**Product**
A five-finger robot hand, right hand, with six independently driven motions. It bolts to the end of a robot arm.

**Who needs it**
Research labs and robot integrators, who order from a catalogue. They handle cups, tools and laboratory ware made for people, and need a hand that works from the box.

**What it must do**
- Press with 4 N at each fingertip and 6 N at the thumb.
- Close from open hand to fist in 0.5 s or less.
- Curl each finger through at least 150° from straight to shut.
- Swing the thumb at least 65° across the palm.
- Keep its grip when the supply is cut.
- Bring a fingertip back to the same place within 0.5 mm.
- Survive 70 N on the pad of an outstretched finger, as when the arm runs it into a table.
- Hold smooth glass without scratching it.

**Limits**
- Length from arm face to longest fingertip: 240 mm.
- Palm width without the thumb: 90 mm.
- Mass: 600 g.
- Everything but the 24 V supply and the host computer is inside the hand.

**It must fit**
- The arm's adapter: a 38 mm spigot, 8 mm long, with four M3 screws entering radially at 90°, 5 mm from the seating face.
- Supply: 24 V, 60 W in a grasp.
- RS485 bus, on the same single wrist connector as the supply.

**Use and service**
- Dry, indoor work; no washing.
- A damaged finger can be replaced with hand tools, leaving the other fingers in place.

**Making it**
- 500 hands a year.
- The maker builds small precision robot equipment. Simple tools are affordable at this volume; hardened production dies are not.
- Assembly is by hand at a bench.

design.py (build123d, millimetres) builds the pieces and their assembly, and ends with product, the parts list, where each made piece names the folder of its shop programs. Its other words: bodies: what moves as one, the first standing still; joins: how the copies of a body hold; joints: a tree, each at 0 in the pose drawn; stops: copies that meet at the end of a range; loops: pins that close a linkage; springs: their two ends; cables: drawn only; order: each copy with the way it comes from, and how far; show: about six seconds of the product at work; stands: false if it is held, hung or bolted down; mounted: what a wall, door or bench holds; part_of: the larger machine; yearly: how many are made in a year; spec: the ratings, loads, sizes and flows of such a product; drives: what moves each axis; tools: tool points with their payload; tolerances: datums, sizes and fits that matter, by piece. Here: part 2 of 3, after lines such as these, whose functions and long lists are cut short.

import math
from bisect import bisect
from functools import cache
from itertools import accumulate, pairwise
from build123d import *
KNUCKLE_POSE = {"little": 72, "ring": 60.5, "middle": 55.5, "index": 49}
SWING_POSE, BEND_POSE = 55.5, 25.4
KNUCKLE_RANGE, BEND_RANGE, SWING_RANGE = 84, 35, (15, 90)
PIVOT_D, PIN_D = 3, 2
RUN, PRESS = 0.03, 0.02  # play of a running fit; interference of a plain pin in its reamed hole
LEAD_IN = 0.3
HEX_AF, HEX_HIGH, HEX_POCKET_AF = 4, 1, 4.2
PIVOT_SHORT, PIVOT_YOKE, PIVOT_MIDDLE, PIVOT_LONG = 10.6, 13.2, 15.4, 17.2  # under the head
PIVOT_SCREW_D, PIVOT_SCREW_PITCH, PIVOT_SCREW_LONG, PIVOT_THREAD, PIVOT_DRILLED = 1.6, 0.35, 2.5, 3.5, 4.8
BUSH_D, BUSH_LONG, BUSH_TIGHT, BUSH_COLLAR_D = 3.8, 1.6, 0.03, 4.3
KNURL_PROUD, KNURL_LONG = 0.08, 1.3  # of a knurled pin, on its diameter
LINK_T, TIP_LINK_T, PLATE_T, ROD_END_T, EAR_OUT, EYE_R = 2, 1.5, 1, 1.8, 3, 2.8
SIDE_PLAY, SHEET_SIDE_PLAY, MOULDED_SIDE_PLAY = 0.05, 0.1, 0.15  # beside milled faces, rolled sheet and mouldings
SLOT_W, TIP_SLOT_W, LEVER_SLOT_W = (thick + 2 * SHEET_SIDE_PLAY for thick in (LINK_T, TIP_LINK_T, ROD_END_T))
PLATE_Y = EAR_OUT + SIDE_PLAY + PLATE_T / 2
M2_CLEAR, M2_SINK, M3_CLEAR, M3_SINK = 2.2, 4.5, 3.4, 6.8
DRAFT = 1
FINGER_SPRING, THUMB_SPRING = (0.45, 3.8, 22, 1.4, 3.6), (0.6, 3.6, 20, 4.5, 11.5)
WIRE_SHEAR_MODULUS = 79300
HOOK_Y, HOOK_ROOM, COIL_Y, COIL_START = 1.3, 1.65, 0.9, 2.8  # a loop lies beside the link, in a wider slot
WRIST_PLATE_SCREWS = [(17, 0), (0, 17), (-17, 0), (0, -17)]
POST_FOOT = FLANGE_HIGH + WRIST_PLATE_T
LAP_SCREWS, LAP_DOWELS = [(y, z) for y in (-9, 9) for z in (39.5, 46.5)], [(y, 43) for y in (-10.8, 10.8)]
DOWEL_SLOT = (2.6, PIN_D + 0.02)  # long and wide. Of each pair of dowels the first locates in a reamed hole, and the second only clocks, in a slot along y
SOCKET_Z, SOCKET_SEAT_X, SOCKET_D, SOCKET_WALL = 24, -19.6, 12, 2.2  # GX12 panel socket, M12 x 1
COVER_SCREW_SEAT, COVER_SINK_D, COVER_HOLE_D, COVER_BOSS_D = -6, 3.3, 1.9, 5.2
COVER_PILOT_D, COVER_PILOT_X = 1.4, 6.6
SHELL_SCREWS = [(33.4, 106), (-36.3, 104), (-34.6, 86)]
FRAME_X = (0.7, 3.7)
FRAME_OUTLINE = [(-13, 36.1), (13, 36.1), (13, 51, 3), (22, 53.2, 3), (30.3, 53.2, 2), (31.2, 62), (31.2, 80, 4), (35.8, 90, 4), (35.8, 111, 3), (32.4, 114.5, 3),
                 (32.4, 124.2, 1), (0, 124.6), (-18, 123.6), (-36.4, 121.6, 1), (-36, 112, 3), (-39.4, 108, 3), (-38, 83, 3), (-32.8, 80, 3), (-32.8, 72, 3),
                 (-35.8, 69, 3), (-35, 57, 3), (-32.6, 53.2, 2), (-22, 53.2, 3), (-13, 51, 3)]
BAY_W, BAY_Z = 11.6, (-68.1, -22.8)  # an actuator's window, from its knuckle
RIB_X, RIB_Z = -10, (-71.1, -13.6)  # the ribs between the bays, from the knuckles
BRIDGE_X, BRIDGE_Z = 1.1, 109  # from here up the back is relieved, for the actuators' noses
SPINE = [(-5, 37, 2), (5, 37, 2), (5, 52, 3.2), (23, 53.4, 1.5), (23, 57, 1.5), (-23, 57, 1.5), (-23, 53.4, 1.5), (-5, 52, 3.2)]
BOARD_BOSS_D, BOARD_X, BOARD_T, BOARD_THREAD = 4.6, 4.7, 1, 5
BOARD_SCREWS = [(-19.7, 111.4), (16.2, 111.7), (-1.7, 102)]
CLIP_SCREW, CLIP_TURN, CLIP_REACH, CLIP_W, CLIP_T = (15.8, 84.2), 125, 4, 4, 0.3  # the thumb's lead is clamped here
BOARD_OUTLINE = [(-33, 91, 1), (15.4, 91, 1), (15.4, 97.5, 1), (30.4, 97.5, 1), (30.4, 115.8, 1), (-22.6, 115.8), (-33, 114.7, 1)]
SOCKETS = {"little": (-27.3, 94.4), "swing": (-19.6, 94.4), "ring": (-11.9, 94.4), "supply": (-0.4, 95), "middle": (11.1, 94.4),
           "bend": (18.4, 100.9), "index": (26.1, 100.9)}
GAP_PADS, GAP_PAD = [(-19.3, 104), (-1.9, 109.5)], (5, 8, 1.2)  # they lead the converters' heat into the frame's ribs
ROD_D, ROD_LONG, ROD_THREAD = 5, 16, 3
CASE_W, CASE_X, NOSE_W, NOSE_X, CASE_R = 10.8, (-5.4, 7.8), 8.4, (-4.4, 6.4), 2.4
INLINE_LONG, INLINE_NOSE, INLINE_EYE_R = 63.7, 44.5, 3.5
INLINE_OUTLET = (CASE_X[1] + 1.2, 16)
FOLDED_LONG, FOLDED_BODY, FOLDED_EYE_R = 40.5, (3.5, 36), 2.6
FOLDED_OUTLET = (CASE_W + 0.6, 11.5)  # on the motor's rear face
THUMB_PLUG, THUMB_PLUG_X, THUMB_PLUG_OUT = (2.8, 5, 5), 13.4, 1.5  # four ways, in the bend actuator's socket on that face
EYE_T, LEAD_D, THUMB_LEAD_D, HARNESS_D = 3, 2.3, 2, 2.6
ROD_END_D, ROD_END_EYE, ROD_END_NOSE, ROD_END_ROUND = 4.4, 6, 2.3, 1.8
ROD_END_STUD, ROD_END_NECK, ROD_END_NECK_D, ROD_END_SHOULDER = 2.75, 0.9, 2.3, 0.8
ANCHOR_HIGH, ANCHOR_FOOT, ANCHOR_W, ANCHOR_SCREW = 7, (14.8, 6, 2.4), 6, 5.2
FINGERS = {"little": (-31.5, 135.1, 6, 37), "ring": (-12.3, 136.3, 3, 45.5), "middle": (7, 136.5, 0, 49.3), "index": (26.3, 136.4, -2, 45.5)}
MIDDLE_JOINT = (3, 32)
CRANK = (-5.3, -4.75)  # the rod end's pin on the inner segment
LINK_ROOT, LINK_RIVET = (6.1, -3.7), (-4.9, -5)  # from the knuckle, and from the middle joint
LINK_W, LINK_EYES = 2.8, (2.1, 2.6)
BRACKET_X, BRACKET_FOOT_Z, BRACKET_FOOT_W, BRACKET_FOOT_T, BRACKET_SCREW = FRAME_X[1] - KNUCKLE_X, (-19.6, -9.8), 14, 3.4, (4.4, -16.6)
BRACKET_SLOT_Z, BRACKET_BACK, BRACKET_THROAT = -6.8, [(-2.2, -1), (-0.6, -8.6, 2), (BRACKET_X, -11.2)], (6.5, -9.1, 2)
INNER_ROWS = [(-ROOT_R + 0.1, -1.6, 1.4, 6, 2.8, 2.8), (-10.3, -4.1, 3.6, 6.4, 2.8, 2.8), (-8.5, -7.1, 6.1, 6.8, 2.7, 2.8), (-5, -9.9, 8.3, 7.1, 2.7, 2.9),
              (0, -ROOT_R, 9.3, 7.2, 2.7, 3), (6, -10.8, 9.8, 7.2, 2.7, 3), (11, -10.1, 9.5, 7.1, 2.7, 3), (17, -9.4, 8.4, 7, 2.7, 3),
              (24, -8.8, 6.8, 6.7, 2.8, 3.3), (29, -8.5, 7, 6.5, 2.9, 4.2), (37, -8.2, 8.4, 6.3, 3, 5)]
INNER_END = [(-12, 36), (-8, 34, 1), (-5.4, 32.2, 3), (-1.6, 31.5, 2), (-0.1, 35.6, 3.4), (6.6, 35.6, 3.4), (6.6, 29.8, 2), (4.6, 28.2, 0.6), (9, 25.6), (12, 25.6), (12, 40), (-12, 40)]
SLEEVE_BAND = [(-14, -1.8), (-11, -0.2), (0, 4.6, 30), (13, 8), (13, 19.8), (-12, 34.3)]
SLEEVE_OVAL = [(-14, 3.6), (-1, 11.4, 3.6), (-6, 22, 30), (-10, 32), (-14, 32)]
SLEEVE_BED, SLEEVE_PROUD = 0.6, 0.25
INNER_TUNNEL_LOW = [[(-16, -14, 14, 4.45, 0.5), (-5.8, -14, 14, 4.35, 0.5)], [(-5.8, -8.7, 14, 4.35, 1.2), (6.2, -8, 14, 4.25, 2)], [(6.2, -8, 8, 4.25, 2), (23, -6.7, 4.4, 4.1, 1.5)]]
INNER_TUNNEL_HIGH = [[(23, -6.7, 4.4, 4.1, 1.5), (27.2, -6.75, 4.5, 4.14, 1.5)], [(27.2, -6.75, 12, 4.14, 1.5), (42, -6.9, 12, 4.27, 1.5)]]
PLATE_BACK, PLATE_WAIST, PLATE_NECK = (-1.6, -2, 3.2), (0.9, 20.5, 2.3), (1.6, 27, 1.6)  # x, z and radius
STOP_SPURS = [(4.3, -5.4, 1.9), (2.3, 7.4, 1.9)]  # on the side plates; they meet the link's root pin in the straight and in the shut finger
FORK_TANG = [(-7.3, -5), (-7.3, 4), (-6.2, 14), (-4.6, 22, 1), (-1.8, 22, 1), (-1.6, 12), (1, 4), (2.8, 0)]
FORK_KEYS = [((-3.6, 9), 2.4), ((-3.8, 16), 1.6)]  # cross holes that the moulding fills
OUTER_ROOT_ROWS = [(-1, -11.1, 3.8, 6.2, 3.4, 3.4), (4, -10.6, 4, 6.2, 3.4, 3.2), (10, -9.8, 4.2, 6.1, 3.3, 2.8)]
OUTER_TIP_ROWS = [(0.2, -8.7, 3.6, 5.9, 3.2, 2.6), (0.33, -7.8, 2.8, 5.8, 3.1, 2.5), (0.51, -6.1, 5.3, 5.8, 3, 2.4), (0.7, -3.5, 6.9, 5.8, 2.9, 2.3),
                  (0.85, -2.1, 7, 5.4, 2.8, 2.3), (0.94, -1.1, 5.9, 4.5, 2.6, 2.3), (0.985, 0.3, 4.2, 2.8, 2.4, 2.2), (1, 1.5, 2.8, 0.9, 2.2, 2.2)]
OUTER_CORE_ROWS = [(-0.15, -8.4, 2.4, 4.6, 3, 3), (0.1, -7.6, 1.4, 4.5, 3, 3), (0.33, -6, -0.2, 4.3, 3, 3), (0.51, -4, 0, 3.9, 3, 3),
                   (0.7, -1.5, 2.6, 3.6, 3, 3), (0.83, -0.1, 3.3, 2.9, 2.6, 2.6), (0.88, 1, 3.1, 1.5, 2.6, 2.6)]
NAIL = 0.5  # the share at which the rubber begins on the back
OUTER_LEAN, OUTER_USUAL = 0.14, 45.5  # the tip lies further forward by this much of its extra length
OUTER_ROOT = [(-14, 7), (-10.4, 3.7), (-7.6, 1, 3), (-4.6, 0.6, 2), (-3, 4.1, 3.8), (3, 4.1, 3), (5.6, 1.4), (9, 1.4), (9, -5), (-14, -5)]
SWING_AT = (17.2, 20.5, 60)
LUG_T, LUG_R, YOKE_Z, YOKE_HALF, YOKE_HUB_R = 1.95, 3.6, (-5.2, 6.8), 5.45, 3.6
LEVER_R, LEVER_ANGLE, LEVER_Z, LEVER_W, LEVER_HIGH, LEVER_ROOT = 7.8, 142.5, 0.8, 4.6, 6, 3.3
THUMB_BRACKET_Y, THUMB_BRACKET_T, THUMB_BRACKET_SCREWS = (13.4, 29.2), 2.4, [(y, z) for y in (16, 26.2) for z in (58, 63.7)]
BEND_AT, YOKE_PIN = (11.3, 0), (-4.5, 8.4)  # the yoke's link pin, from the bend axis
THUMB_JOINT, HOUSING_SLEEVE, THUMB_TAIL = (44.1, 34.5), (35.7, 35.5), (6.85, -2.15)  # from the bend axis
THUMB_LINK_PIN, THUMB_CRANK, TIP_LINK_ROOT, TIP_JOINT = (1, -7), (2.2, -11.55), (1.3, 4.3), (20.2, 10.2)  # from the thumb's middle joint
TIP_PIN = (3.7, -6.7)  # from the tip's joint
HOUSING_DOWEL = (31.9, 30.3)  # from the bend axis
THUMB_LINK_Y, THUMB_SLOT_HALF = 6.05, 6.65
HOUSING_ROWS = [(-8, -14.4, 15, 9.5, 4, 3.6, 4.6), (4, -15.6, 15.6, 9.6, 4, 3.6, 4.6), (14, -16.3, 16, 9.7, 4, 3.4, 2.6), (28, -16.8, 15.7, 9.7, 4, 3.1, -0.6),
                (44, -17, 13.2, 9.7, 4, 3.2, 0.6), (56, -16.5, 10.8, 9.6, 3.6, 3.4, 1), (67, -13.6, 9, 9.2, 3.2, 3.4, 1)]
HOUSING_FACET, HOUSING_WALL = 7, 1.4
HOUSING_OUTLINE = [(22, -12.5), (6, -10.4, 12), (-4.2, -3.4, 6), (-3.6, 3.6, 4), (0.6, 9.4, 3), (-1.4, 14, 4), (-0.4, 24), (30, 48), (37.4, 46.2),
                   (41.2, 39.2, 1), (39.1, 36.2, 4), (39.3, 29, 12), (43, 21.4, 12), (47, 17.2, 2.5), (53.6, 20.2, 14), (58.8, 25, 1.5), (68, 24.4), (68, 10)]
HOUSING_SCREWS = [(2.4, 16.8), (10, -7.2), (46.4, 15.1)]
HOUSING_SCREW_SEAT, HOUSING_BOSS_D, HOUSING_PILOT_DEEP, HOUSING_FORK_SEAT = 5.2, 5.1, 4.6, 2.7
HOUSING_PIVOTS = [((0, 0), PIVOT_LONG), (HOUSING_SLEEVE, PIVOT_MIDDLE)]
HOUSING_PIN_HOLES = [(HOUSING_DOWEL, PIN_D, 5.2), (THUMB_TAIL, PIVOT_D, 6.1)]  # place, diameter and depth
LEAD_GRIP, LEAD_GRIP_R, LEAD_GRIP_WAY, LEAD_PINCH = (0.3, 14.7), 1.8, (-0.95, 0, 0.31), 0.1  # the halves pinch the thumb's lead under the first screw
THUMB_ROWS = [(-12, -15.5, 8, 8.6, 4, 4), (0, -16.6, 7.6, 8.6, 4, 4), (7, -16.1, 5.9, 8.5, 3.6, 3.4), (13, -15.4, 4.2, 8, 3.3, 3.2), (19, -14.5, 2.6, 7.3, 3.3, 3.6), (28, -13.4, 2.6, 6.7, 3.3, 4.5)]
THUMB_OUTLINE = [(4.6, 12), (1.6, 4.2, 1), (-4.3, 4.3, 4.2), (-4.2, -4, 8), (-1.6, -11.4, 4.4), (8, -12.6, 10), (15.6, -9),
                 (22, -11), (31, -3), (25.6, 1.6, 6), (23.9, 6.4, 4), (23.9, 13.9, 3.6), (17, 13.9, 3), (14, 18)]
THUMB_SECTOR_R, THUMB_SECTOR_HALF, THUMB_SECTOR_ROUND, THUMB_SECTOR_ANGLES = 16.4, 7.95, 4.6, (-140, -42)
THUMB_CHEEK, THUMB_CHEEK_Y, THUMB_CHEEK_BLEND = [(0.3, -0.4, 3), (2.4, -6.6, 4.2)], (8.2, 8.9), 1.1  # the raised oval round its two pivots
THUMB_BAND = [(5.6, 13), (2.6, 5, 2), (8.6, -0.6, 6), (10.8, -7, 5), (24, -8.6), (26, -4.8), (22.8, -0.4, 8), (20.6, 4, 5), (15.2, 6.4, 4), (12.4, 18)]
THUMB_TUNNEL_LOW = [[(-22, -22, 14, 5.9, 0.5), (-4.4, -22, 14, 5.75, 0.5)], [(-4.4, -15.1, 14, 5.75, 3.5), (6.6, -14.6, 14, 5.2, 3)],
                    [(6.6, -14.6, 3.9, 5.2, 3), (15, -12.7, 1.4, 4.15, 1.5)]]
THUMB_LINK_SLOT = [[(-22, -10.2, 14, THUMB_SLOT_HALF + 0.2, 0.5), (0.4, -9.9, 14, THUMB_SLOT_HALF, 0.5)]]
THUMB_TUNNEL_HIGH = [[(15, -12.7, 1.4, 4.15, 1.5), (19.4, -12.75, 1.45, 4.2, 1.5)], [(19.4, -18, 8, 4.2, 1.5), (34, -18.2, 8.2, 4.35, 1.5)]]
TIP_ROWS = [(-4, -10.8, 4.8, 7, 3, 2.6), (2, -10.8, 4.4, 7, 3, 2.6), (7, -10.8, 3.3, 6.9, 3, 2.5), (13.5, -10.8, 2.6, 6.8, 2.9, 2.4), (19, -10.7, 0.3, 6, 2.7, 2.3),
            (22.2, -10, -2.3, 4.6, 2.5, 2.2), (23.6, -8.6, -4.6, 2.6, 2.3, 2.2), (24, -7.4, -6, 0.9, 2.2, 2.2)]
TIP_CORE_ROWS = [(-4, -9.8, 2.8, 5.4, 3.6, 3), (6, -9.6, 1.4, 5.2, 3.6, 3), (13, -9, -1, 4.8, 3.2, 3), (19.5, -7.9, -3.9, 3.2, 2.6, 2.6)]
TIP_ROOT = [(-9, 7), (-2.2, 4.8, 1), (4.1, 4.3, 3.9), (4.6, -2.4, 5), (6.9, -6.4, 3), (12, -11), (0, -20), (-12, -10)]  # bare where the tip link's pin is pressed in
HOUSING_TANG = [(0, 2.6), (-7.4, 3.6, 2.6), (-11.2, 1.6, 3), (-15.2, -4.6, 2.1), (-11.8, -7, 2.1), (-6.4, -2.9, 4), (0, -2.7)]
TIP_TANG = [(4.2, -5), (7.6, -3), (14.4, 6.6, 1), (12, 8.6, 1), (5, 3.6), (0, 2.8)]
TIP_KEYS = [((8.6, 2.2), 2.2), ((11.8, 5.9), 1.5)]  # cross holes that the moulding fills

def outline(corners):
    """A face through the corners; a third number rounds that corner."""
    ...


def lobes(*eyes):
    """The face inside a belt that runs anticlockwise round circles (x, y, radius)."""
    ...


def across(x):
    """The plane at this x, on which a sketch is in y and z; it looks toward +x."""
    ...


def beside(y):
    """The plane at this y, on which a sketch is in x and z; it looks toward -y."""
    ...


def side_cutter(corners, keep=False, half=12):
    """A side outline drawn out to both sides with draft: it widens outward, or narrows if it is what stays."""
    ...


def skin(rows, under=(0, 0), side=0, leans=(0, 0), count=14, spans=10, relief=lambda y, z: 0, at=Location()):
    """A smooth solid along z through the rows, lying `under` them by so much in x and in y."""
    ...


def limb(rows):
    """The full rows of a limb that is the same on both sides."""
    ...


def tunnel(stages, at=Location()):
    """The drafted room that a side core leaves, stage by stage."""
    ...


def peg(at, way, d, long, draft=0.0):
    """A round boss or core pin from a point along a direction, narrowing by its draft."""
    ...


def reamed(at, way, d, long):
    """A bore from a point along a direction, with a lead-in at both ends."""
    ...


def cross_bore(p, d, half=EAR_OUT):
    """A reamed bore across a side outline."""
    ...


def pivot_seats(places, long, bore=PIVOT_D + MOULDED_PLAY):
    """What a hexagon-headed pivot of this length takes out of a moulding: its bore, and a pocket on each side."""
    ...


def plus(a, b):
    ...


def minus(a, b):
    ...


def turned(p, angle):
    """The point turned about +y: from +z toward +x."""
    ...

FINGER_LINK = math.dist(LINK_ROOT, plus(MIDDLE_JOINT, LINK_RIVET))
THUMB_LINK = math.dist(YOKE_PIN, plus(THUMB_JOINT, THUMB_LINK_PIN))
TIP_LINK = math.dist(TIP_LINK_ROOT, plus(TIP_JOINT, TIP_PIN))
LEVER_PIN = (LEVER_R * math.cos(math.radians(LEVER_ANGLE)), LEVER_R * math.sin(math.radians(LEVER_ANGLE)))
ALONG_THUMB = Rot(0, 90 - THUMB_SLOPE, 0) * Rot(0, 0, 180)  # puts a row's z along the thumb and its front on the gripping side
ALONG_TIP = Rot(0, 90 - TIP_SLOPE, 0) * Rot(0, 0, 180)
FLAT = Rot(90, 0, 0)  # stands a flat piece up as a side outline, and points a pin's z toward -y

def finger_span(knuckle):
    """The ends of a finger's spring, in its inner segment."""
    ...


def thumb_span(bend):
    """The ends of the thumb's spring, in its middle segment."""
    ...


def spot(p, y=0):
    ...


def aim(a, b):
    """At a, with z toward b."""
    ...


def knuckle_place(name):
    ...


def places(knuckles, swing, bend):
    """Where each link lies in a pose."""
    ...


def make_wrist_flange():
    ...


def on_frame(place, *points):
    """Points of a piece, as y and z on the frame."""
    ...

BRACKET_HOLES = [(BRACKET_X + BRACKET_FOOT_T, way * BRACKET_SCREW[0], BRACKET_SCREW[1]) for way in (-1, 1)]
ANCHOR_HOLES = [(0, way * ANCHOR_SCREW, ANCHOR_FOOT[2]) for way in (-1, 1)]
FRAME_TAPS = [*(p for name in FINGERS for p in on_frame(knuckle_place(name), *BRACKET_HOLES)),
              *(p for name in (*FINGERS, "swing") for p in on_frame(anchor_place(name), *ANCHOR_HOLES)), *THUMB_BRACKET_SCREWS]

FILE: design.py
@cache
def make_palm_frame():
    back, front = FRAME_X
    with BuildPart() as frame:
        with BuildSketch(across(back)):
            add(outline(FRAME_OUTLINE))
            for name, (_, _, splay, _) in FINGERS.items():
                with Locations(*on_frame(knuckle_place(name), (0, 0, sum(BAY_Z) / 2))):
                    RectangleRounded(BAY_W, BAY_Z[1] - BAY_Z[0], 2.2, rotation=splay, mode=Mode.SUBTRACT)
        extrude(amount=front - back)
        with Locations((BRIDGE_X, 0, BRIDGE_Z)):
            Box(2, 100, 20, align=(Align.MAX, Align.CENTER, Align.MIN), mode=Mode.SUBTRACT)
        with BuildSketch(across(BRIDGE_X)):
            add(outline(SPINE))
            for left, right in pairwise(FINGERS):
                wall = lambda name, side: on_frame(knuckle_place(name), *((0, side * (BAY_W / 2 + 0.3), z) for z in RIB_Z))
                add(outline([(*p, 1.5) for p in wall(left, 1) + wall(right, -1)[::-1]]))
        extrude(amount=RIB_X - BRIDGE_X)
        with BuildSketch(across(front)):
            with Locations(*BOARD_SCREWS):
                Circle(BOARD_BOSS_D / 2)
        extrude(amount=BOARD_X - front)
        with BuildSketch(across(back)):
            with Locations(*FRAME_TAPS):
                Circle(1)  # M2
            with Locations(*LAP_SCREWS):
                Circle(M3_CLEAR / 2)
            with Locations(LAP_DOWELS[0]):
                Circle(PIN_D / 2)
            with Locations(LAP_DOWELS[1]):
                SlotOverall(*DOWEL_SLOT)
            with Locations(*SHELL_SCREWS):
                Circle(1.2)
        extrude(amount=BOARD_X - back, mode=Mode.SUBTRACT)
        for y, z in (*BOARD_SCREWS, CLIP_SCREW):
            add([peg((BOARD_X, y, z), (-1, 0, 0), 2, BOARD_THREAD), peg((BOARD_X, y, z), (-1, 0, 0), 1.6, BOARD_THREAD + 1.5)], mode=Mode.SUBTRACT)  # M2
    return frame.part


@cache
def make_main_board():
    """Its x and y are the hand's y and z."""
    with BuildPart() as board:
        with BuildSketch():
            add(outline(BOARD_OUTLINE))
            with Locations(*BOARD_SCREWS):
                Circle(M2_CLEAR / 2, mode=Mode.SUBTRACT)
        extrude(amount=BOARD_T)
    return board.part


def sunk(at, way, clear=M2_CLEAR, sink=M2_SINK):
    """The hole of a countersunk screw whose head lies flush at this point."""
    return [peg(at, way, clear, 6), peg(at, way, sink, (sink - clear) / 2 + 0.1, 45)]


@cache
def make_tail_anchor():
    wide, long, thick = ANCHOR_FOOT
    with BuildPart() as anchor:
        with BuildSketch(Plane.XZ):
            add(outline([(-long / 2, 0), (long / 2, 0), (long / 2, ANCHOR_HIGH), (-long / 2, ANCHOR_HIGH)]))
            with Locations((0, ANCHOR_HIGH)):
                Circle(long / 2)
        extrude(amount=ANCHOR_W / 2, both=True)
        Box(long, wide, thick, align=(Align.CENTER, Align.CENTER, Align.MIN))
        with Locations((0, 0, ANCHOR_HIGH - INLINE_EYE_R - 0.3)):
            Box(long, EYE_T + 2 * SIDE_PLAY, 10, align=(Align.CENTER, Align.CENTER, Align.MIN), mode=Mode.SUBTRACT)
        add(cross_bore((0, ANCHOR_HIGH), PIVOT_D, ANCHOR_W / 2), mode=Mode.SUBTRACT)
        with Locations(*ANCHOR_HOLES):
            Hole(M2_CLEAR / 2, thick)
    return anchor.part


@cache
def make_rod_end():
    """Origin in the rod's face, the eye toward +z. Its shoulder is drawn tight on its collar, and its pin keeps it from turning."""
    with BuildPart() as end:
        add(peg((0, 0, ROD_END_NECK), (0, 0, 1), ROD_END_D, ROD_END_EYE + ROD_END_NOSE - ROD_END_NECK))
        fillet(end.edges().group_by(Axis.Z)[-1], ROD_END_ROUND)
        with Locations(*[(0, way * (ROD_END_T + ROD_D) / 2, ROD_END_NECK + ROD_END_SHOULDER) for way in (-1, 1)]):
            Box(2 * ROD_D, ROD_D, 12, align=(Align.CENTER, Align.CENTER, Align.MIN), mode=Mode.SUBTRACT)
        add(peg((0, -ROD_D, ROD_END_EYE), (0, 1, 0), PIN_D + RUN, 2 * ROD_D), mode=Mode.SUBTRACT)
        add(peg((0, 0, 0), (0, 0, 1), ROD_END_NECK_D, ROD_END_NECK))  # thread relief
        add(peg((0, 0, 0), (0, 0, -1), 3, ROD_END_STUD))  # M3
        chamfer(end.edges().group_by(Axis.Z)[0], 0.35)
    return end.part


COLLAR_BORE = 3.1


@cache
def make_rod_collar():
    """It spans the thread relief between a rod's face and the rod end's shoulder"""
    return tube(ROD_END_D, COLLAR_BORE, ROD_END_NECK)


# ---------------------------------------------------------------- Fingers
@cache
def make_knuckle_bracket():
    low, high = BRACKET_FOOT_Z
    front = BRACKET_X + BRACKET_FOOT_T
    with BuildPart() as bracket:
        with BuildSketch(Plane.XZ):
            add(lobes((0, 0, EYE_R), (*LINK_ROOT, 2.2)))
            add(outline([(BRACKET_X, low), (front, low), (front, high), BRACKET_THROAT, (BRACKET_THROAT[0], LINK_ROOT[1]), (0, 0), *BRACKET_BACK]))
        extrude(amount=EAR_OUT, both=True)
        with BuildSketch(across(BRACKET_X)):
            with Locations((0, (low + high) / 2)):
                Rectangle(BRACKET_FOOT_W, high - low)
        extrude(amount=BRACKET_FOOT_T)
        with Locations((0, 0, BRACKET_SLOT_Z)):
            Box(20, SLOT_W, 15, align=(Align.CENTER, Align.CENTER, Align.MIN), mode=Mode.SUBTRACT)
        add(cross_bore((0, 0), BUSH_D) + cross_bore(LINK_ROOT, PIN_D - PRESS), mode=Mode.SUBTRACT)
        for hole in BRACKET_HOLES:
            add(sunk(hole, (-1, 0, 0)), mode=Mode.SUBTRACT)
    return bracket.part


def link(long, thick, wide, eyes, bores):
    """A flat link along y, with an eye at each end."""
    with BuildPart() as flat:
        with BuildSketch() as shape:
            with Locations((0, long / 2)):
                Rectangle(wide, long)
            for y, r in zip((0, long), eyes):
                with Locations((0, y)):
                    Circle(r)
            fillet(shape.vertices().filter_by(lambda v: abs(abs(v.X) - wide / 2) < 1e-6), 4)
            for y, d in zip((0, long), bores):
                with Locations((0, y)):
                    Circle(d / 2, mode=Mode.SUBTRACT)
        extrude(amount=thick / 2, both=True)
    return flat.part


@cache
def make_finger_link():
    return link(FINGER_LINK, LINK_T, LINK_W, LINK_EYES, (PIN_D + RUN, PIN_D + RUN))


def plate_holes(pivots, crank):
    """A side plate's holes: the pivots', with a lead-in on the side that they come from, and the one that the crank pin is pressed into."""
    face, down = PLATE_T / 2, (0, 0, -1)
    return [peg((*crank, face), down, PIN_D - PRESS, PLATE_T), *(tool for p in pivots for tool in reamed((*p, face), down, PIVOT_D, PLATE_T)[:2])]


@cache
def make_finger_plate():
    """One of the two steel sides inside an inner segment"""
    with BuildPart() as plate:
        with BuildSketch():
            add(lobes((*CRANK, 2.1), *STOP_SPURS))
            add(lobes(PLATE_BACK, STOP_SPURS[1], PLATE_WAIST))
            add(lobes(PLATE_WAIST, PLATE_NECK))
            add(lobes(PLATE_NECK, (*MIDDLE_JOINT, PLATE_NECK[2])))
            with Locations(MIDDLE_JOINT):
                Circle(2.7)
            sweep = Edge.make_three_point_arc(*(turned(LINK_ROOT, -KNUCKLE_RANGE * share) for share in (0, 0.5, 1)))
            SlotArc(sweep, PIN_D + 2 * RUN, mode=Mode.SUBTRACT)  # the root pin's way; its ends are the stops' seats
        extrude(amount=PLATE_T / 2, both=True)
        add(plate_holes([(0, 0), MIDDLE_JOINT], CRANK), mode=Mode.SUBTRACT)
    return plate.part


@cache
def inner_skin(under=0):
    rows = INNER_ROWS if not under else INNER_ROWS[3:]
    return skin(limb(rows), (under, under), count=18 if not under else 12)


@cache
def sleeve_zone():
    with BuildPart() as zone:
        with BuildSketch(Plane.XZ):
            add(outline(SLEEVE_BAND))
            add(outline(SLEEVE_OVAL), mode=Mode.SUBTRACT)
        extrude(amount=10, both=True)
    return zone.part


@cache
def inner_body():
    """The inner segment before its tunnel is cored."""
    with BuildPart() as bed:
        add(sleeve_zone())
        add(inner_skin(SLEEVE_BED), mode=Mode.SUBTRACT)
    with BuildPart() as body:
        add(inner_skin())
        with BuildSketch(Plane.XZ):
            add(outline(INNER_END))
        extrude(amount=10, both=True, mode=Mode.SUBTRACT)
        add(bed.part, mode=Mode.SUBTRACT)
        add(pivot_seats([(0, 0), MIDDLE_JOINT], PIVOT_SHORT), mode=Mode.SUBTRACT)
    return body.part


@cache
def make_inner_segment():
    with BuildPart() as segment:
        add(inner_body())
        for stage in tunnel(INNER_TUNNEL_LOW + INNER_TUNNEL_HIGH):
            add(stage, mode=Mode.SUBTRACT)
    return segment.part


@cache
def sleeve_body():
    with BuildPart() as sleeve:
        add(inner_skin(-SLEEVE_PROUD))
        add(sleeve_zone(), mode=Mode.INTERSECT)
    return sleeve.part


@cache
def make_finger_sleeve():
    with BuildPart() as sleeve:
        add(sleeve_body())
        add(inner_skin(SLEEVE_BED), mode=Mode.SUBTRACT)
    return sleeve.part


@cache
def fork_body(pin, tang, keys=()):
    """A fork before it is slotted and bored: eyes for the joint and for the link's pin, and a tang with its cross holes."""
    with BuildPart() as fork:
        with BuildSketch(Plane.XZ) as side:
            eyes, blade = lobes((0, 0, EYE_R), (*pin, 2.4)), outline(tang)
            add([eyes, blade])
            fillet([v for v in side.vertices() if max(v.distance_to(face.outer_wire()) for face in (eyes, blade)) < 1e-4], 1.5)
            for at, d in keys:
                with Locations(at):
                    Circle(d / 2, mode=Mode.SUBTRACT)
        extrude(amount=EAR_OUT, both=True)
    return fork.part


def finger_fork_body():
    return fork_body(LINK_RIVET, tuple(FORK_TANG), tuple(FORK_KEYS))


def tip_fork_body():
    return fork_body(TIP_PIN, tuple(TIP_TANG), tuple(TIP_KEYS))


def fork(body, pin, slot, gap, bores=()):
    """The slot reaches from gap[0] to gap[1] in y."""
    with BuildPart() as forked:
        add(body)
        with BuildSketch(beside(gap[1])):
            add(outline(slot))
        extrude(amount=gap[1] - gap[0], mode=Mode.SUBTRACT)
        for at, d in (((0, 0), BUSH_D), (pin, PIN_D), *bores):
            add(cross_bore(at, d), mode=Mode.SUBTRACT)
    return forked.part


FORK_SLOT = [(-12, -12), (8, -12), (8, 5.1), (-12, -1.9)]
TIP_SLOT = [(-12, -14), (10.4, -14), (-1.7, 8), (-12, 8)]
HOUSING_SLOT = [(8, -8), (8, 10), (-2.6, 10), (-2.6, -8)]
FORK_GAP, TIP_GAP, HOUSING_GAP = (-SLOT_W / 2, HOOK_ROOM), (-TIP_SLOT_W / 2, HOOK_ROOM), (-TIP_SLOT_W / 2, TIP_SLOT_W / 2)
HOUSING_FORK_BORES = [(minus(HOUSING_SLEEVE, THUMB_JOINT), PIVOT_D), (minus(HOUSING_DOWEL, THUMB_JOINT), PIN_D)]


@cache
def make_finger_fork():
    return fork(finger_fork_body(), LINK_RIVET, FORK_SLOT, FORK_GAP)


def tip_rows(rows, long):
    start = OUTER_ROOT_ROWS[-1][0]
    shift = lambda share: OUTER_LEAN * (long - OUTER_USUAL) * max(share, 0)
    return [(start + share * (long - start), x0 + shift(share), x1 + shift(share), *rest) for share, x0, x1, *rest in rows]


@cache
def outer_skin(long):
    """An outer segment with its rubber tip, as one solid."""
    with BuildPart() as finger:
        add(skin(limb(OUTER_ROOT_ROWS + tip_rows(OUTER_TIP_ROWS, long)), count=26))
        add(side_cutter(OUTER_ROOT), mode=Mode.SUBTRACT)
    return finger.part

@cache
def tip_zone(long):
    """Where the rubber lies: over the tip and down the palm side, round the core."""
    start = OUTER_ROOT_ROWS[-1][0]
    nail = start + NAIL * (long - start)
    with BuildPart() as zone:
        with BuildSketch(Plane.XZ):
            add(outline([(10, 3.4), (-2.8, 10, 4), (-1.6, nail - 5.4, 5), (-10, nail + 4), (-10, long + 2), (10, long + 2)]))
        extrude(amount=10, both=True)
        add(skin(limb(tip_rows(OUTER_CORE_ROWS, long)), count=14), mode=Mode.SUBTRACT)
    return zone.part


@cache
def outer_body(long):
    with BuildPart() as body:
        add(outer_skin(long))
        add(tip_zone(long), mode=Mode.SUBTRACT)
    return body.part


@cache
def outer_segment(long):
    with BuildPart() as segment:
        add(outer_body(long))
        add(finger_fork_body(), mode=Mode.SUBTRACT)
    return segment.part


@cache
def fingertip(long):
    with BuildPart() as tip:
        add(outer_skin(long))
        add(tip_zone(long), mode=Mode.INTERSECT)
    return tip.part


def make_short_segment():
    return outer_segment(FINGERS["little"][3])


def make_outer_segment():
    return outer_segment(FINGERS["index"][3])


def make_long_segment():
    return outer_segment(FINGERS["middle"][3])


def make_short_fingertip():
    return fingertip(FINGERS["little"][3])


def make_fingertip():
    return fingertip(FINGERS["index"][3])


def make_long_fingertip():
    return fingertip(FINGERS["middle"][3])


@cache
def pivot(long):
    """A hexagon-headed sleeve, tapped M1.6 at its other end. Origin under the head, the shank toward -z."""
    with BuildPart() as sleeve:
        with BuildSketch():
            RegularPolygon(HEX_AF / 2, 6, major_radius=False)
        extrude(amount=HEX_HIGH)
        add(peg((0, 0, 0), (0, 0, -1), PIVOT_D - RUN, long))
        chamfer(sleeve.edges().group_by(Axis.Z)[0], LEAD_IN)
        add(peg((0, 0, -long), (0, 0, 1), PIVOT_SCREW_D, PIVOT_THREAD), mode=Mode.SUBTRACT)
        add(peg((0, 0, -long), (0, 0, 1), PIVOT_SCREW_D - PIVOT_SCREW_PITCH, PIVOT_DRILLED), mode=Mode.SUBTRACT)
    return sleeve.part


def make_short_pivot():
    return pivot(PIVOT_SHORT)


def make_yoke_pivot():
    return pivot(PIVOT_YOKE)


def make_middle_pivot():
    return pivot(PIVOT_MIDDLE)


def make_long_pivot():
    return pivot(PIVOT_LONG)


@cache
def make_pivot_bush():
    """Pressed into an ear and reamed in line with its fellow. Its collar, at the origin, seats in the ear's lead-in and lies under a side plate"""
    with BuildPart() as bush:
        with BuildSketch(Plane.XZ):
            bore, r, collar = PIVOT_D / 2, (BUSH_D + BUSH_TIGHT) / 2, BUSH_COLLAR_D / 2
            seat = lambda radius: (radius, BUSH_D / 2 + LEAD_IN - radius)
            Polygon((bore, LEAD_IN), (bore + LEAD_IN, 0), (collar, 0), seat(collar), seat(r), (r, BUSH_LONG - 0.1), (r - 0.1, BUSH_LONG), (bore, BUSH_LONG), align=None)
        revolve(axis=Axis.Z)
    return bush.part


def tube(d, bore, long):
    with BuildPart() as ring:
        Cylinder(d / 2, long)
        Hole(bore / 2)
    return ring.part


CRANK_SPACER_D, CRANK_SPACER_END, LOOP_ROOM = 3.6, EAR_OUT + SIDE_PLAY / 2, 0.7
CRANK_SPACER_LONG = EAR_OUT - ROD_END_T / 2
SPRING_SPACER_LONG = CRANK_SPACER_LONG - LOOP_ROOM


def crank_pin_spacer(long):
    """One on each side of a rod end keeps it, and its actuator, in the middle. The face at the origin lies on a side plate."""
    with BuildPart() as spacer:
        Cylinder(CRANK_SPACER_D / 2, long, align=(Align.CENTER, Align.CENTER, Align.MAX))
        Hole(PIN_D / 2)
    return spacer.part


@cache
def make_crank_spacer():
    return crank_pin_spacer(CRANK_SPACER_LONG)


@cache
def make_spring_spacer():
    """Shorter by the room for the spring's loop, which lies on the bare pin beside the rod end."""
    return crank_pin_spacer(SPRING_SPACER_LONG)


# ---------------------------------------------------------------- Thumb
LUG_Z = (SWING_AT[2] + YOKE_Z[0] - SIDE_PLAY - LUG_T, SWING_AT[2] + YOKE_Z[1] + SIDE_PLAY + LUG_T)


@cache
def make_thumb_bracket():
    (y0, y1), (x, y, _) = THUMB_BRACKET_Y, SWING_AT
    with BuildPart() as bracket:
        with BuildSketch(Plane.XY.offset(LUG_Z[0])):
            add(outline([(FRAME_X[1], y0), (10, y0, 4), (x + 1, y - LUG_R + 0.15), (x, y + LUG_R), (8, 25, 3.4), (FRAME_X[1] + THUMB_BRACKET_T, y1), (FRAME_X[1], y1)]))
            with Locations((x, y)):
                Circle(LUG_R)
        extrude(amount=LUG_Z[1] - LUG_Z[0])
        add(reamed((x, y, LUG_Z[0]), (0, 0, 1), PIVOT_D, LUG_Z[1] - LUG_Z[0]), mode=Mode.SUBTRACT)
        with BuildSketch(across(FRAME_X[1] + THUMB_BRACKET_T)):
            with Locations((y, sum(LUG_Z) / 2)):
                Rectangle(20, LUG_Z[1] - LUG_Z[0] - 2 * LUG_T)
        extrude(amount=20, mode=Mode.SUBTRACT)
        for hole in THUMB_BRACKET_SCREWS:
            add(sunk((FRAME_X[1] + THUMB_BRACKET_T, *hole), (-1, 0, 0)), mode=Mode.SUBTRACT)
    return bracket.part


@cache
def make_thumb_yoke():
    low, high = YOKE_Z
    pin = plus(BEND_AT, YOKE_PIN)
    with BuildPart() as yoke:
        with BuildSketch(Plane.XZ):
            add(lobes((*BEND_AT, 3.3), (*pin, 2.4)))
            add(outline([(1, low), (8, low, 2), (BEND_AT[0] + 1, -3.1), (pin[0], high), (1, high)]))
        extrude(amount=YOKE_HALF, both=True)
        add(peg((0, 0, low), (0, 0, 1), 2 * YOKE_HUB_R, high - low))
        with BuildSketch(Plane.XY.offset(LEVER_Z)):
            add(lobes((0, 0, LEVER_W / 2 - 1.3), (*LEVER_PIN, LEVER_W / 2)))
        extrude(amount=LEVER_HIGH / 2, both=True)
        with Locations(Rot(0, 0, LEVER_ANGLE) * Pos(LEVER_ROOT, 0, LEVER_Z)):
            Box(10, 8, LEVER_SLOT_W, align=(Align.MIN, Align.CENTER, Align.CENTER), mode=Mode.SUBTRACT)
        add(reamed((0, 0, low), (0, 0, 1), BUSH_D, high - low), mode=Mode.SUBTRACT)
        add(reamed((*LEVER_PIN, LEVER_Z - LEVER_HIGH / 2), (0, 0, 1), PIN_D, LEVER_HIGH), mode=Mode.SUBTRACT)
        add(cross_bore(BEND_AT, BUSH_D, YOKE_HALF) + cross_bore(pin, PIVOT_D, YOKE_HALF), mode=Mode.SUBTRACT)
    return yoke.part


@cache
def make_yoke_bush():
    """Pressed into the yoke's swing bore and its bend bore, and reamed there"""
    return tube(BUSH_D + BUSH_TIGHT, PIVOT_D, 2 * YOKE_HALF)


@cache
def housing_skin(under=0):
    return skin(limb(HOUSING_ROWS), (under, under), leans=(0, HOUSING_FACET), count=12, spans=14, at=ALONG_THUMB)


@cache
def make_housing_fork():
    """Clamped between the housing's halves, it carries the thumb's middle joint and the tip link's pin"""
    return fork(fork_body(TIP_LINK_ROOT, tuple(HOUSING_TANG)), TIP_LINK_ROOT, HOUSING_SLOT, HOUSING_GAP, HOUSING_FORK_BORES)


@cache
def housing_half(side, stock=0):
    """The half on the +y side (1), which the screws pass through, or on the -y side (-1), which they bite into.
    The holes of its pivots and pins are moulded smaller by `stock`, and reamed to their pins."""
    boss = lambda p, y, d: peg((p[0], side * y, p[1]), (0, side, 0), d, 10, -DRAFT)
    pad = lambda y, *eyes: Solid.make_loft([beside(side * (y + up)) * lobes(*((*p, r + up / 50) for p, r in eyes)).outer_wire() for up in (0, 10)], ruled=True)
    with BuildPart() as room:
        add(housing_skin(HOUSING_WALL))
        for p in HOUSING_SCREWS:
            add(boss(p, 0, HOUSING_BOSS_D), mode=Mode.SUBTRACT)
        add(boss((0, 0), YOKE_HALF + MOULDED_SIDE_PLAY, 6), mode=Mode.SUBTRACT)
        add(pad(EYE_T / 2 + MOULDED_SIDE_PLAY, (THUMB_TAIL, 2.7), (HOUSING_SCREWS[1], 1.4)), mode=Mode.SUBTRACT)
        add(pad(0, (HOUSING_SCREWS[0], 2), (LEAD_GRIP, LEAD_GRIP_R)), mode=Mode.SUBTRACT)
        add(pad(EAR_OUT, (HOUSING_SLEEVE, 3.2), (HOUSING_DOWEL, 2)), mode=Mode.SUBTRACT)
        with BuildSketch(Plane.XZ):  # the heads of the yoke's pivot pass here
            add(lobes((*YOKE_PIN, 2.6), (*turned(YOKE_PIN, BEND_RANGE), 2.6)))
        extrude(amount=-side * (PIVOT_YOKE / 2 + HEX_HIGH + 2 * MOULDED_SIDE_PLAY))
        with BuildSketch(Plane.XZ):  # the fork's seat
            with Locations(HOUSING_SLEEVE):
                Circle(HOUSING_FORK_SEAT)
        extrude(amount=-side * EAR_OUT)
    with BuildPart() as half:
        add(housing_skin())
        add(room.part, mode=Mode.SUBTRACT)
        with BuildSketch(Plane.XZ):
            add(outline(HOUSING_OUTLINE))
        extrude(amount=-side * 12, mode=Mode.INTERSECT)
        for p, long in HOUSING_PIVOTS:
            add(pivot_seats([p], long, PIVOT_D - stock), mode=Mode.SUBTRACT)
        for (x, z), d, deep in HOUSING_PIN_HOLES:
            add(peg((x, 0, z), (0, side, 0), d - stock, deep), mode=Mode.SUBTRACT)
        add(peg(Vector(LEAD_GRIP[0], 0, LEAD_GRIP[1]) - Vector(LEAD_GRIP_WAY) * 5, LEAD_GRIP_WAY, THUMB_LEAD_D - LEAD_PINCH, 10), mode=Mode.SUBTRACT)
        for x, z in HOUSING_SCREWS:
            if side > 0:
                add(peg((x, 0, z), (0, 1, 0), COVER_HOLE_D, 6), mode=Mode.SUBTRACT)
                add(peg((x, HOUSING_SCREW_SEAT, z), (0, 1, 0), COVER_SINK_D, 7, -DRAFT), mode=Mode.SUBTRACT)
            else:
                add(peg((x, 0, z), (0, -1, 0), COVER_PILOT_D, HOUSING_PILOT_DEEP), mode=Mode.SUBTRACT)
    return half.part


def make_outer_housing():
    return housing_half(1)


def make_inner_housing():
    return housing_half(-1)


@cache
def thumb_skin(under=0):
    return skin(limb(THUMB_ROWS), (under, under), count=10, at=ALONG_THUMB)


def thumb_band():
    return Solid.extrude(beside(12) * outline(THUMB_BAND), (0, -24, 0))


@cache
def thumb_body():
    """The thumb's middle segment before its tunnel is cored. Its round heel keeps the housing's mouth shut as it bends."""
    with BuildPart() as bed:
        add(thumb_band())
        add(thumb_skin(SLEEVE_BED), mode=Mode.SUBTRACT)
    with BuildPart() as body:
        add(thumb_skin())
        foot, top = THUMB_CHEEK_Y
        cheek = [(y, lobes(*((x, z, r + more) for x, z, r in THUMB_CHEEK)).outer_wire()) for y, more in
                 ((-top, 0), (-foot, THUMB_CHEEK_BLEND), (0, THUMB_CHEEK_BLEND + 0.3), (foot, THUMB_CHEEK_BLEND), (top, 0))]
        add(Solid.make_loft([beside(y) * ring for y, ring in cheek], ruled=True))
        add(side_cutter(THUMB_OUTLINE, keep=True), mode=Mode.INTERSECT)
        add(bed.part, mode=Mode.SUBTRACT)
        first, last = THUMB_SECTOR_ANGLES
        with BuildSketch(Plane(origin=(0, 0, 0), x_dir=(math.cos(math.radians(first)), 0, math.sin(math.radians(first))), z_dir=(-math.sin(math.radians(first)), 0, math.cos(math.radians(first))))):
            corners = [(THUMB_SECTOR_R - 0.15, side * THUMB_SECTOR_HALF, THUMB_SECTOR_ROUND) for side in (-1, 1)]
            add(outline([(5, -THUMB_SECTOR_HALF), corners[0], (THUMB_SECTOR_R, 0), corners[1], (5, THUMB_SECTOR_HALF)]))
        revolve(axis=Axis((0, 0, 0), (0, -1, 0)), revolution_arc=last - first)
        add(pivot_seats([(0, 0), THUMB_LINK_PIN], PIVOT_MIDDLE) + pivot_seats([TIP_JOINT], PIVOT_SHORT), mode=Mode.SUBTRACT)
    return body.part


@cache
def make_thumb_segment():
    with BuildPart() as segment:
        add(thumb_body())
        for stage in tunnel(THUMB_TUNNEL_LOW + THUMB_LINK_SLOT + THUMB_TUNNEL_HIGH, ALONG_THUMB):
            add(stage, mode=Mode.SUBTRACT)
    return segment.part


@cache
def thumb_sleeve_body():
    with BuildPart() as sleeve:
        add(thumb_skin(-SLEEVE_PROUD))
        add(thumb_band(), mode=Mode.INTERSECT)
    return sleeve.part


@cache
def make_thumb_sleeve():
    with BuildPart() as sleeve:
        add(thumb_sleeve_body())
        add(thumb_skin(SLEEVE_BED), mode=Mode.SUBTRACT)
    return sleeve.part


@cache
def make_thumb_plate():
    """One of the two steel sides inside the thumb's middle segment"""
    with BuildPart() as plate:
        with BuildSketch():
            add(lobes((0, 0, 3.1), (*THUMB_LINK_PIN, 3)))
            add(lobes((*THUMB_LINK_PIN, 2.8), (*THUMB_CRANK, 2.2)))
            add(lobes((0.6, -2.4, 3.6), (*TIP_JOINT, 1.9)))
            with Locations(TIP_JOINT):
                Circle(2.9)
        extrude(amount=PLATE_T / 2, both=True)
        add(plate_holes([(0, 0), THUMB_LINK_PIN, TIP_JOINT], THUMB_CRANK), mode=Mode.SUBTRACT)
    return plate.part


@cache
def make_thumb_link():
    return link(THUMB_LINK, PLATE_T, 3.6, (2.7, 2.7), (PIVOT_D, PIVOT_D))


@cache
def make_tip_link():
    return link(TIP_LINK, TIP_LINK_T, 2.8, (2.1, 2.1), (PIN_D + RUN, PIN_D + RUN))


SPACER_D, SPACER_LONG = 5, THUMB_LINK_Y - PLATE_Y - PLATE_T - 2 * SIDE_PLAY


@cache
def make_link_spacer():
    return tube(SPACER_D, PIVOT_D, SPACER_LONG)


@cache
def make_tip_fork():
    return fork(tip_fork_body(), TIP_PIN, TIP_SLOT, TIP_GAP)


@cache
def tip_body(core):
    with BuildPart() as tip:
        add(skin(limb(TIP_CORE_ROWS if core else TIP_ROWS), count=8 if core else 20, at=ALONG_TIP))
        add(side_cutter(TIP_ROOT), mode=Mode.SUBTRACT)
    return tip.part


@cache
def make_tip_core():
    with BuildPart() as core:
        add(tip_body(True))
        add(tip_fork_body(), mode=Mode.SUBTRACT)
    return core.part


@cache
def make_thumb_cap():
    with BuildPart() as cap:
        add(tip_body(False))
        add(skin(limb(TIP_CORE_ROWS), count=8, at=ALONG_TIP), mode=Mode.SUBTRACT)
    return cap.part


RIVET_HEAD_D, RIVET_HEAD_T, RIVET_BORE, RIVET_HOLLOW = 3.4, 0.35, 1.3, 1


@cache
def make_link_rivet():
    """A hollow-ended rivet as set, centred on its origin."""
    with BuildPart() as rivet:
        with BuildSketch(Plane.XZ):
            top, r, head, bore = EAR_OUT + RIVET_HEAD_T, PIN_D / 2, RIVET_HEAD_D / 2, RIVET_BORE / 2
            half = [(0, top - RIVET_HOLLOW - 0.39), (bore, top - RIVET_HOLLOW), (bore, top), (head, top), (head, EAR_OUT), (r, EAR_OUT)]
            Polygon(*[(x, -z) for x, z in half], *half[::-1], align=None)
        revolve(axis=Axis.Z)
    return rivet.part


# ---------------------------------------------------------------- Bought parts
def case_ring(x, wide, r=CASE_R):
    return outline([(x[0], -wide / 2, r), (x[1], -wide / 2, r), (x[1], wide / 2, r), (x[0], wide / 2, r)])


def tail_eye(r, long, turn):
    with BuildPart() as eye:
        with BuildSketch(Plane.XZ.rotated((0, 0, turn))):
            Circle(r)
            with Locations((0, long / 2)):
                Rectangle(4, long)
            Circle((PIVOT_D + RUN) / 2, mode=Mode.SUBTRACT)
        extrude(amount=EYE_T / 2, both=True)
    return eye.part


@cache
def make_finger_actuator():
    """Tail eye, force sensor, ribbed motor housing with the driver board, reducer, and the nose with lead screw and position strip."""
    face = INLINE_LONG - 0.5
    with BuildPart() as case:
        add(tail_eye(INLINE_EYE_R, 5, 0))
        for ring, z0, z1 in ((case_ring((-CASE_W / 2, CASE_W / 2), CASE_W), 4, 7.5), (case_ring(CASE_X, CASE_W), 7.5, INLINE_NOSE - 2), (case_ring(NOSE_X, NOSE_W, 1.4), INLINE_NOSE, face)):
            extrude(Pos(0, 0, z0) * ring, z1 - z0)
        loft([Pos(0, 0, INLINE_NOSE - 2) * case_ring(CASE_X, CASE_W), Pos(0, 0, INLINE_NOSE) * case_ring(NOSE_X, NOSE_W, 1.4)], ruled=True)
        groove = case_ring((-7, 9), 14).cut(case_ring((CASE_X[0] + 0.4, CASE_X[1] - 0.4), CASE_W - 0.8, 2))
        for k in range(6):
            extrude(Pos(0, 0, 19.5 + 2 * k) * groove, 0.8, mode=Mode.SUBTRACT)
        with BuildSketch(Plane.XZ):  # the lead's outlet
            x, z = INLINE_OUTLET
            Polygon((CASE_X[1] - 1, z - 7), (x + 1.1, z - 3), (x + 1.1, z), (CASE_X[1] - 1, z), align=None)
        extrude(amount=2, both=True)
        add(peg((0, 0, face), (0, 0, -1), ROD_D + RUN, ROD_LONG - 0.5), mode=Mode.SUBTRACT)
        add([peg((x, y, face), (0, 0, -1), 1.5, 0.3) for x in (-2.9, 4.9) for y in (-2.8, 2.8)], mode=Mode.SUBTRACT)
    return case.part


@cache
def folded_actuator(turn):
    """The motor lies beside the screw, toward +x; the tail eye is set at 0 or 90 degrees."""
    face, (rear, front) = FOLDED_LONG - 0.5, FOLDED_BODY
    with BuildPart() as case:
        add(tail_eye(FOLDED_EYE_R, 4, turn))
        with BuildSketch(Plane.XY.offset(rear)):
            add(outline([(CASE_X[0], -CASE_W / 2, CASE_R), (1.5 * CASE_W, -CASE_W / 2, 5.2), (1.5 * CASE_W, CASE_W / 2, 5.2), (CASE_X[0], CASE_W / 2, CASE_R)]))
        extrude(amount=front - rear)
        with Locations((CASE_W - 4, 0, rear)):  # the motor is shorter than the screw and its sensor
            Box(CASE_W, CASE_W, 2 * (FOLDED_OUTLET[1] - rear), align=(Align.MIN, Align.CENTER, Align.CENTER), mode=Mode.SUBTRACT)
        extrude(Pos(0, 0, front) * case_ring((NOSE_X[0], -NOSE_X[0]), NOSE_W, 1.4), face - front)
        add(peg((0, 0, face), (0, 0, -1), ROD_D + RUN, ROD_LONG - 0.5), mode=Mode.SUBTRACT)
    return case.part


@cache
def thumb_plug(tight=0.06):
    """In the bend actuator's coordinates."""
    with BuildPart() as body:
        with Locations((THUMB_PLUG_X, 0, FOLDED_OUTLET[1] - THUMB_PLUG_OUT)):
            Box(THUMB_PLUG[0] + tight, THUMB_PLUG[1] + tight, THUMB_PLUG[2], align=(Align.CENTER, Align.CENTER, Align.MIN))
        chamfer(body.edges().filter_by(Axis.Z).group_by(Axis.X)[-1], 0.6)  # key
    return body.part


@cache
def make_bend_actuator():
    with BuildPart() as case:
        add(folded_actuator(0))
        add(thumb_plug(0), mode=Mode.SUBTRACT)
    return case.part


def make_swing_actuator():
    return folded_actuator(90)


@cache
def make_push_rod():
    """Origin in its face."""
    with BuildPart() as rod:
        add(peg((0, 0, 0), (0, 0, -1), ROD_D, ROD_LONG))
        add(peg((0, 0, 0), (0, 0, -1), 3, ROD_THREAD + 0.6), mode=Mode.SUBTRACT)  # M3
    return rod.part


@cache
def screw(d, long, head_d, head_high, drive="cross", sunk_head=False):
    """Origin under the head, or in the top of a countersunk one; the shank toward -z."""
    top = 0 if sunk_head else head_high
    with BuildPart() as bolt:
        add(peg((0, 0, 0), (0, 0, -1), d, long))
        chamfer(bolt.edges().group_by(Axis.Z)[0], d / 10)
        if sunk_head:
            add(peg((0, 0, 0), (0, 0, -1), head_d, (head_d - d) / 2, 45))
        else:
            add(peg((0, 0, 0), (0, 0, 1), head_d, head_high))
            fillet(bolt.edges().group_by(Axis.Z)[-1], head_high * (0.1 if drive == "socket" else 0.5))
        with BuildSketch(Plane.XY.offset(top)):
            if drive == "cross":
                Rectangle(0.55 * head_d, 0.22 * d)
                Rectangle(0.22 * d, 0.55 * head_d)
            else:
                RegularPolygon(0.36 * d, 6, major_radius=False)
        extrude(amount=-0.6 * head_high, mode=Mode.SUBTRACT)
    return bolt.part


@cache
def dowel(d, long):
    with BuildPart() as pin:
        add(peg((0, 0, 0), (0, 0, 1), d, long))
        chamfer(pin.edges().filter_by(GeomType.CIRCLE), d / 10)
    return pin.part


@cache
def knurled_pin(d, long, under=0):
    """The end at the origin goes in last; its straight knurl is drawn at the crests."""
    with BuildPart() as pin:
        add(dowel(d - under, long))
        add(peg((0, 0, LEAD_IN), (0, 0, 1), d + KNURL_PROUD, KNURL_LONG - LEAD_IN))
    return pin.part


def spring_rate(sizes):
    wire, outer, coils, *_ = sizes
    return WIRE_SHEAR_MODULUS * wire ** 4 / (8 * (outer - wire) ** 3 * coils)


def spring_lengths(sizes, span, angle):
    """A spring's length between the centres of its loops, free and at this angle of its joint."""
    return math.dist(*span(0)) - (sizes[4] - sizes[3]) / spring_rate(sizes), math.dist(*span(angle))


@cache
def return_spring(sizes, span, angle):
    """A loop at the origin, round the crank pin; the coil, as a plain tube along z; and a long leg with a loop round the link's pin."""
    (wire, outer, coils, *_), (free, long) = sizes, spring_lengths(sizes, span, angle)
    r, end = (outer - wire) / 2, COIL_START + (coils + 1) * wire + long - free
    ring, side = (PIN_D + wire) / 2 + SIDE_PLAY, math.sqrt(r ** 2 - (HOOK_Y - COIL_Y) ** 2)
    legs = [(Vector(0, HOOK_Y, z0), Vector(side, HOOK_Y, z1)) for z0, z1 in ((ring, COIL_START + wire), (long - ring, end - wire))]
    with BuildPart() as spring:
        with Locations((0, COIL_Y, (COIL_START + end) / 2)):
            add(tube(outer, outer - 2 * wire, end - COIL_START))
        for z in (0, long):
            add(Solid.make_torus(ring, wire / 2, Plane((0, HOOK_Y, z), z_dir=(0, 1, 0))))
        for start, stop in legs:
            add(peg(start, stop - start, wire - 0.04, (stop - start).length))
    return spring.part


CLIP_R = THUMB_LEAD_D / 2 + CLIP_T


@cache
def make_lead_clip():
    """Origin under its screw; the lead runs along y."""
    with BuildPart() as clip:
        with BuildSketch(Plane.XZ):
            Polygon((-2.2, 0), (CLIP_REACH, 0), (CLIP_REACH, 2 * CLIP_T), (-2.2, 2 * CLIP_T), align=None)
            with Locations((CLIP_REACH, CLIP_R)):
                Circle(CLIP_R)
                Circle(THUMB_LEAD_D / 2, mode=Mode.SUBTRACT)
        extrude(amount=CLIP_W / 2, both=True)
        Hole(M2_CLEAR / 2)
    return clip.part


SOCKET_FLANGE, SOCKET_OUT, SOCKET_IN, SOCKET_NUT_T = 1.2, 7.4, 7, 2.5


@cache
def make_wrist_socket():
    """GX12, five pins. Origin under its flange, the mouth toward +z."""
    with BuildPart() as socket:
        add([peg((0, 0, -SOCKET_IN), (0, 0, 1), SOCKET_D, SOCKET_IN + SOCKET_OUT), peg((0, 0, 0), (0, 0, 1), 15, SOCKET_FLANGE)])
        with BuildSketch(Plane.XZ):  # the thread for the plug's ring
            for k in range(5):
                z = SOCKET_FLANGE + 1.2 + k
                Polygon((5.5, z), (6.1, z - 0.38), (6.1, z + 0.38), align=None)
        revolve(axis=Axis.Z, mode=Mode.SUBTRACT)
        add(peg((0, 0, -SOCKET_IN), (0, 0, 1), 9.6, SOCKET_IN + SOCKET_OUT), mode=Mode.SUBTRACT)
    return socket.part


@cache
def make_socket_insert():
    with BuildPart() as insert:
        add(peg((0, 0, -SOCKET_IN), (0, 0, 1), 9.66, SOCKET_IN + 2))
        with BuildSketch(Plane.XY.offset(2)):
            Circle(4.8)
            Circle(4.3, mode=Mode.SUBTRACT)
            with Locations((-4, 0)):
                Circle(0.6)  # key
        extrude(amount=SOCKET_OUT - 3)
        add([peg((x, y, -SOCKET_IN), (0, 0, 1), 0.95, SOCKET_IN + 2) for x, y in SOCKET_PINS], mode=Mode.SUBTRACT)
    return insert.part


SOCKET_PINS = [(2.6 * math.cos(k * math.tau / 5), 2.6 * math.sin(k * math.tau / 5)) for k in range(5)]


@cache
def make_socket_pin():
    return dowel(1, SOCKET_IN + SOCKET_OUT + 0.6)


@cache
def make_socket_nut():
    with BuildPart() as nut:
        with BuildSketch():
            RegularPolygon(7.5, 6, major_radius=False, rotation=30)
            Circle(SOCKET_D / 2, mode=Mode.SUBTRACT)
        extrude(amount=SOCKET_NUT_T)
    return nut.part


@cache
def make_gap_pad():
    """As cut; the board squeezes it to the height of its bosses."""
    with BuildPart() as pad:
        Box(*GAP_PAD, align=(Align.CENTER, Align.CENTER, Align.MIN))
    return pad.part


SUPPLY_HEADER, SUPPLY_PLUG, SUPPLY_PLUG_OUT = (12.75, 6.1, 2), (10.2, 5.4, 1.4), 1  # Molex Pico-Lock, 1.5 pitch, six ways


@cache
def supply_plug(tight=0.06):
    """It goes into its header along +y."""
    wide, long, high = SUPPLY_PLUG
    with BuildPart() as body:
        with Locations((0, -SUPPLY_HEADER[1] / 2 - SUPPLY_PLUG_OUT, SUPPLY_HEADER[2] / 2)):
            Box(wide + tight, long, high + tight, align=(Align.CENTER, Align.MIN, Align.CENTER))
        chamfer(body.edges().filter_by(Axis.Y).group_by(Axis.Z)[0], 0.4)  # key
    return body.part


@cache
def make_supply_socket():
    with BuildPart() as shroud:
        Box(*SUPPLY_HEADER, align=(Align.CENTER, Align.CENTER, Align.MIN))
        add(supply_plug(0), mode=Mode.SUBTRACT)
    return shroud.part


HEADER_DEEP, HEADER_HIGH = 4.5, 1.55  # Molex Pico-EZmate, 1.2 pitch


def header_wide(ways):
    return 1.8 + 1.2 * ways


@cache
def header(ways):
    """A tray that its plug is pressed into from above; the wires leave toward -y."""
    with BuildPart() as tray:
        Box(header_wide(ways), HEADER_DEEP, HEADER_HIGH, align=(Align.CENTER, Align.CENTER, Align.MIN))
        add(plug(ways, 0), mode=Mode.SUBTRACT)
    return tray.part


@cache
def plug(ways, tight=0.06):
    with BuildPart() as body:
        with BuildSketch(Plane.XY.offset(0.3)):
            Rectangle(header_wide(ways) - 1.2 + tight, HEADER_DEEP - 1 + tight)
            with Locations((1.2, 1.8)):
                Rectangle(1, 0.3)  # key
        extrude(amount=HEADER_HIGH - 0.2)
    return body.part


# ---------------------------------------------------------------- The hand in its pose
AT = places(KNUCKLE_POSE, SWING_POSE, BEND_POSE)
ROOT = AT["yoke"] * spot(BEND_AT)
BACKWARD, FORWARD = Rot(0, -90, 0), Rot(0, 90, 0)  # point a screw's head toward -x, +x
ON_BOARD = Location(across(BOARD_X))
IN_WRIST = Pos(SOCKET_SEAT_X, 0, SOCKET_Z) * BACKWARD * Rot(0, 0, 180)
LEADS = [name for name in SOCKETS if name != "supply"]
SHORT_PIVOTS = [*(AT[f"{name} inner"] * spot(p) for name in FINGERS for p in ((0, 0), MIDDLE_JOINT)), AT["thumb middle"] * spot(TIP_JOINT)]

MIDDLE_PIVOTS = [AT["thumb middle"], AT["thumb middle"] * spot(THUMB_LINK_PIN), AT["housing"] * spot(HOUSING_SLEEVE)]
PIVOTS = [*((p, PIVOT_SHORT) for p in SHORT_PIVOTS), *((p, PIVOT_MIDDLE) for p in MIDDLE_PIVOTS), (AT["housing"], PIVOT_LONG), (ROOT * spot(YOKE_PIN), PIVOT_YOKE)]
LINK_PINS = [AT["swing pin"], AT["tip link"], AT["thumb tip"] * spot(TIP_PIN)]
BUSHED = [*(place for name in FINGERS for place in (knuckle_place(name), AT[f"{name} outer"])), AT["housing"] * spot(THUMB_JOINT), AT["thumb tip"]]
ON_CLIP = Location(across(FRAME_X[1])) * Pos(*CLIP_SCREW) * Rot(0, 0, CLIP_TURN)
DRIVES = [*FINGERS, "bend", "swing"]
BEND_CASE, SWING_CASE = AT["bend case"] * Rot(0, 0, 180), AT["swing case"] * Rot(0, 0, -90)
# A spring's sizes, its span and the angle of its joint, and the bodies at its two ends
SPRINGS = {**{name: (FINGER_SPRING, finger_span, angle, f"{name} inner", f"{name} outer") for name, angle in KNUCKLE_POSE.items()},
           "thumb": (THUMB_SPRING, thumb_span, BEND_POSE, "thumb middle", "thumb tip")}
FRAME_SCREWS = [*(Pos(FRAME_X[1] + THUMB_BRACKET_T, *p) * FORWARD for p in THUMB_BRACKET_SCREWS), *(Pos(*p, POST_FOOT) for p in WRIST_PLATE_SCREWS)]


def through(place, long):
    """A pin or a pivot across a link, centred on it."""
    return place * Pos(0, long / 2, 0) * FLAT


def headed(place, long):
    return place * Pos(0, -long / 2, 0) * FLAT * Rot(0, 0, 30)


def header_place(name):
    return ON_BOARD * Pos(*SOCKETS[name], BOARD_T)


def spring_place(name):
    _, span, angle, first, _ = SPRINGS[name]
    return AT[first] * aim(*span(angle))


if __name__ == "__main__":
    assembly = Compound(children=[
        Location() * make_wrist_flange(),  # Wrist flange-1
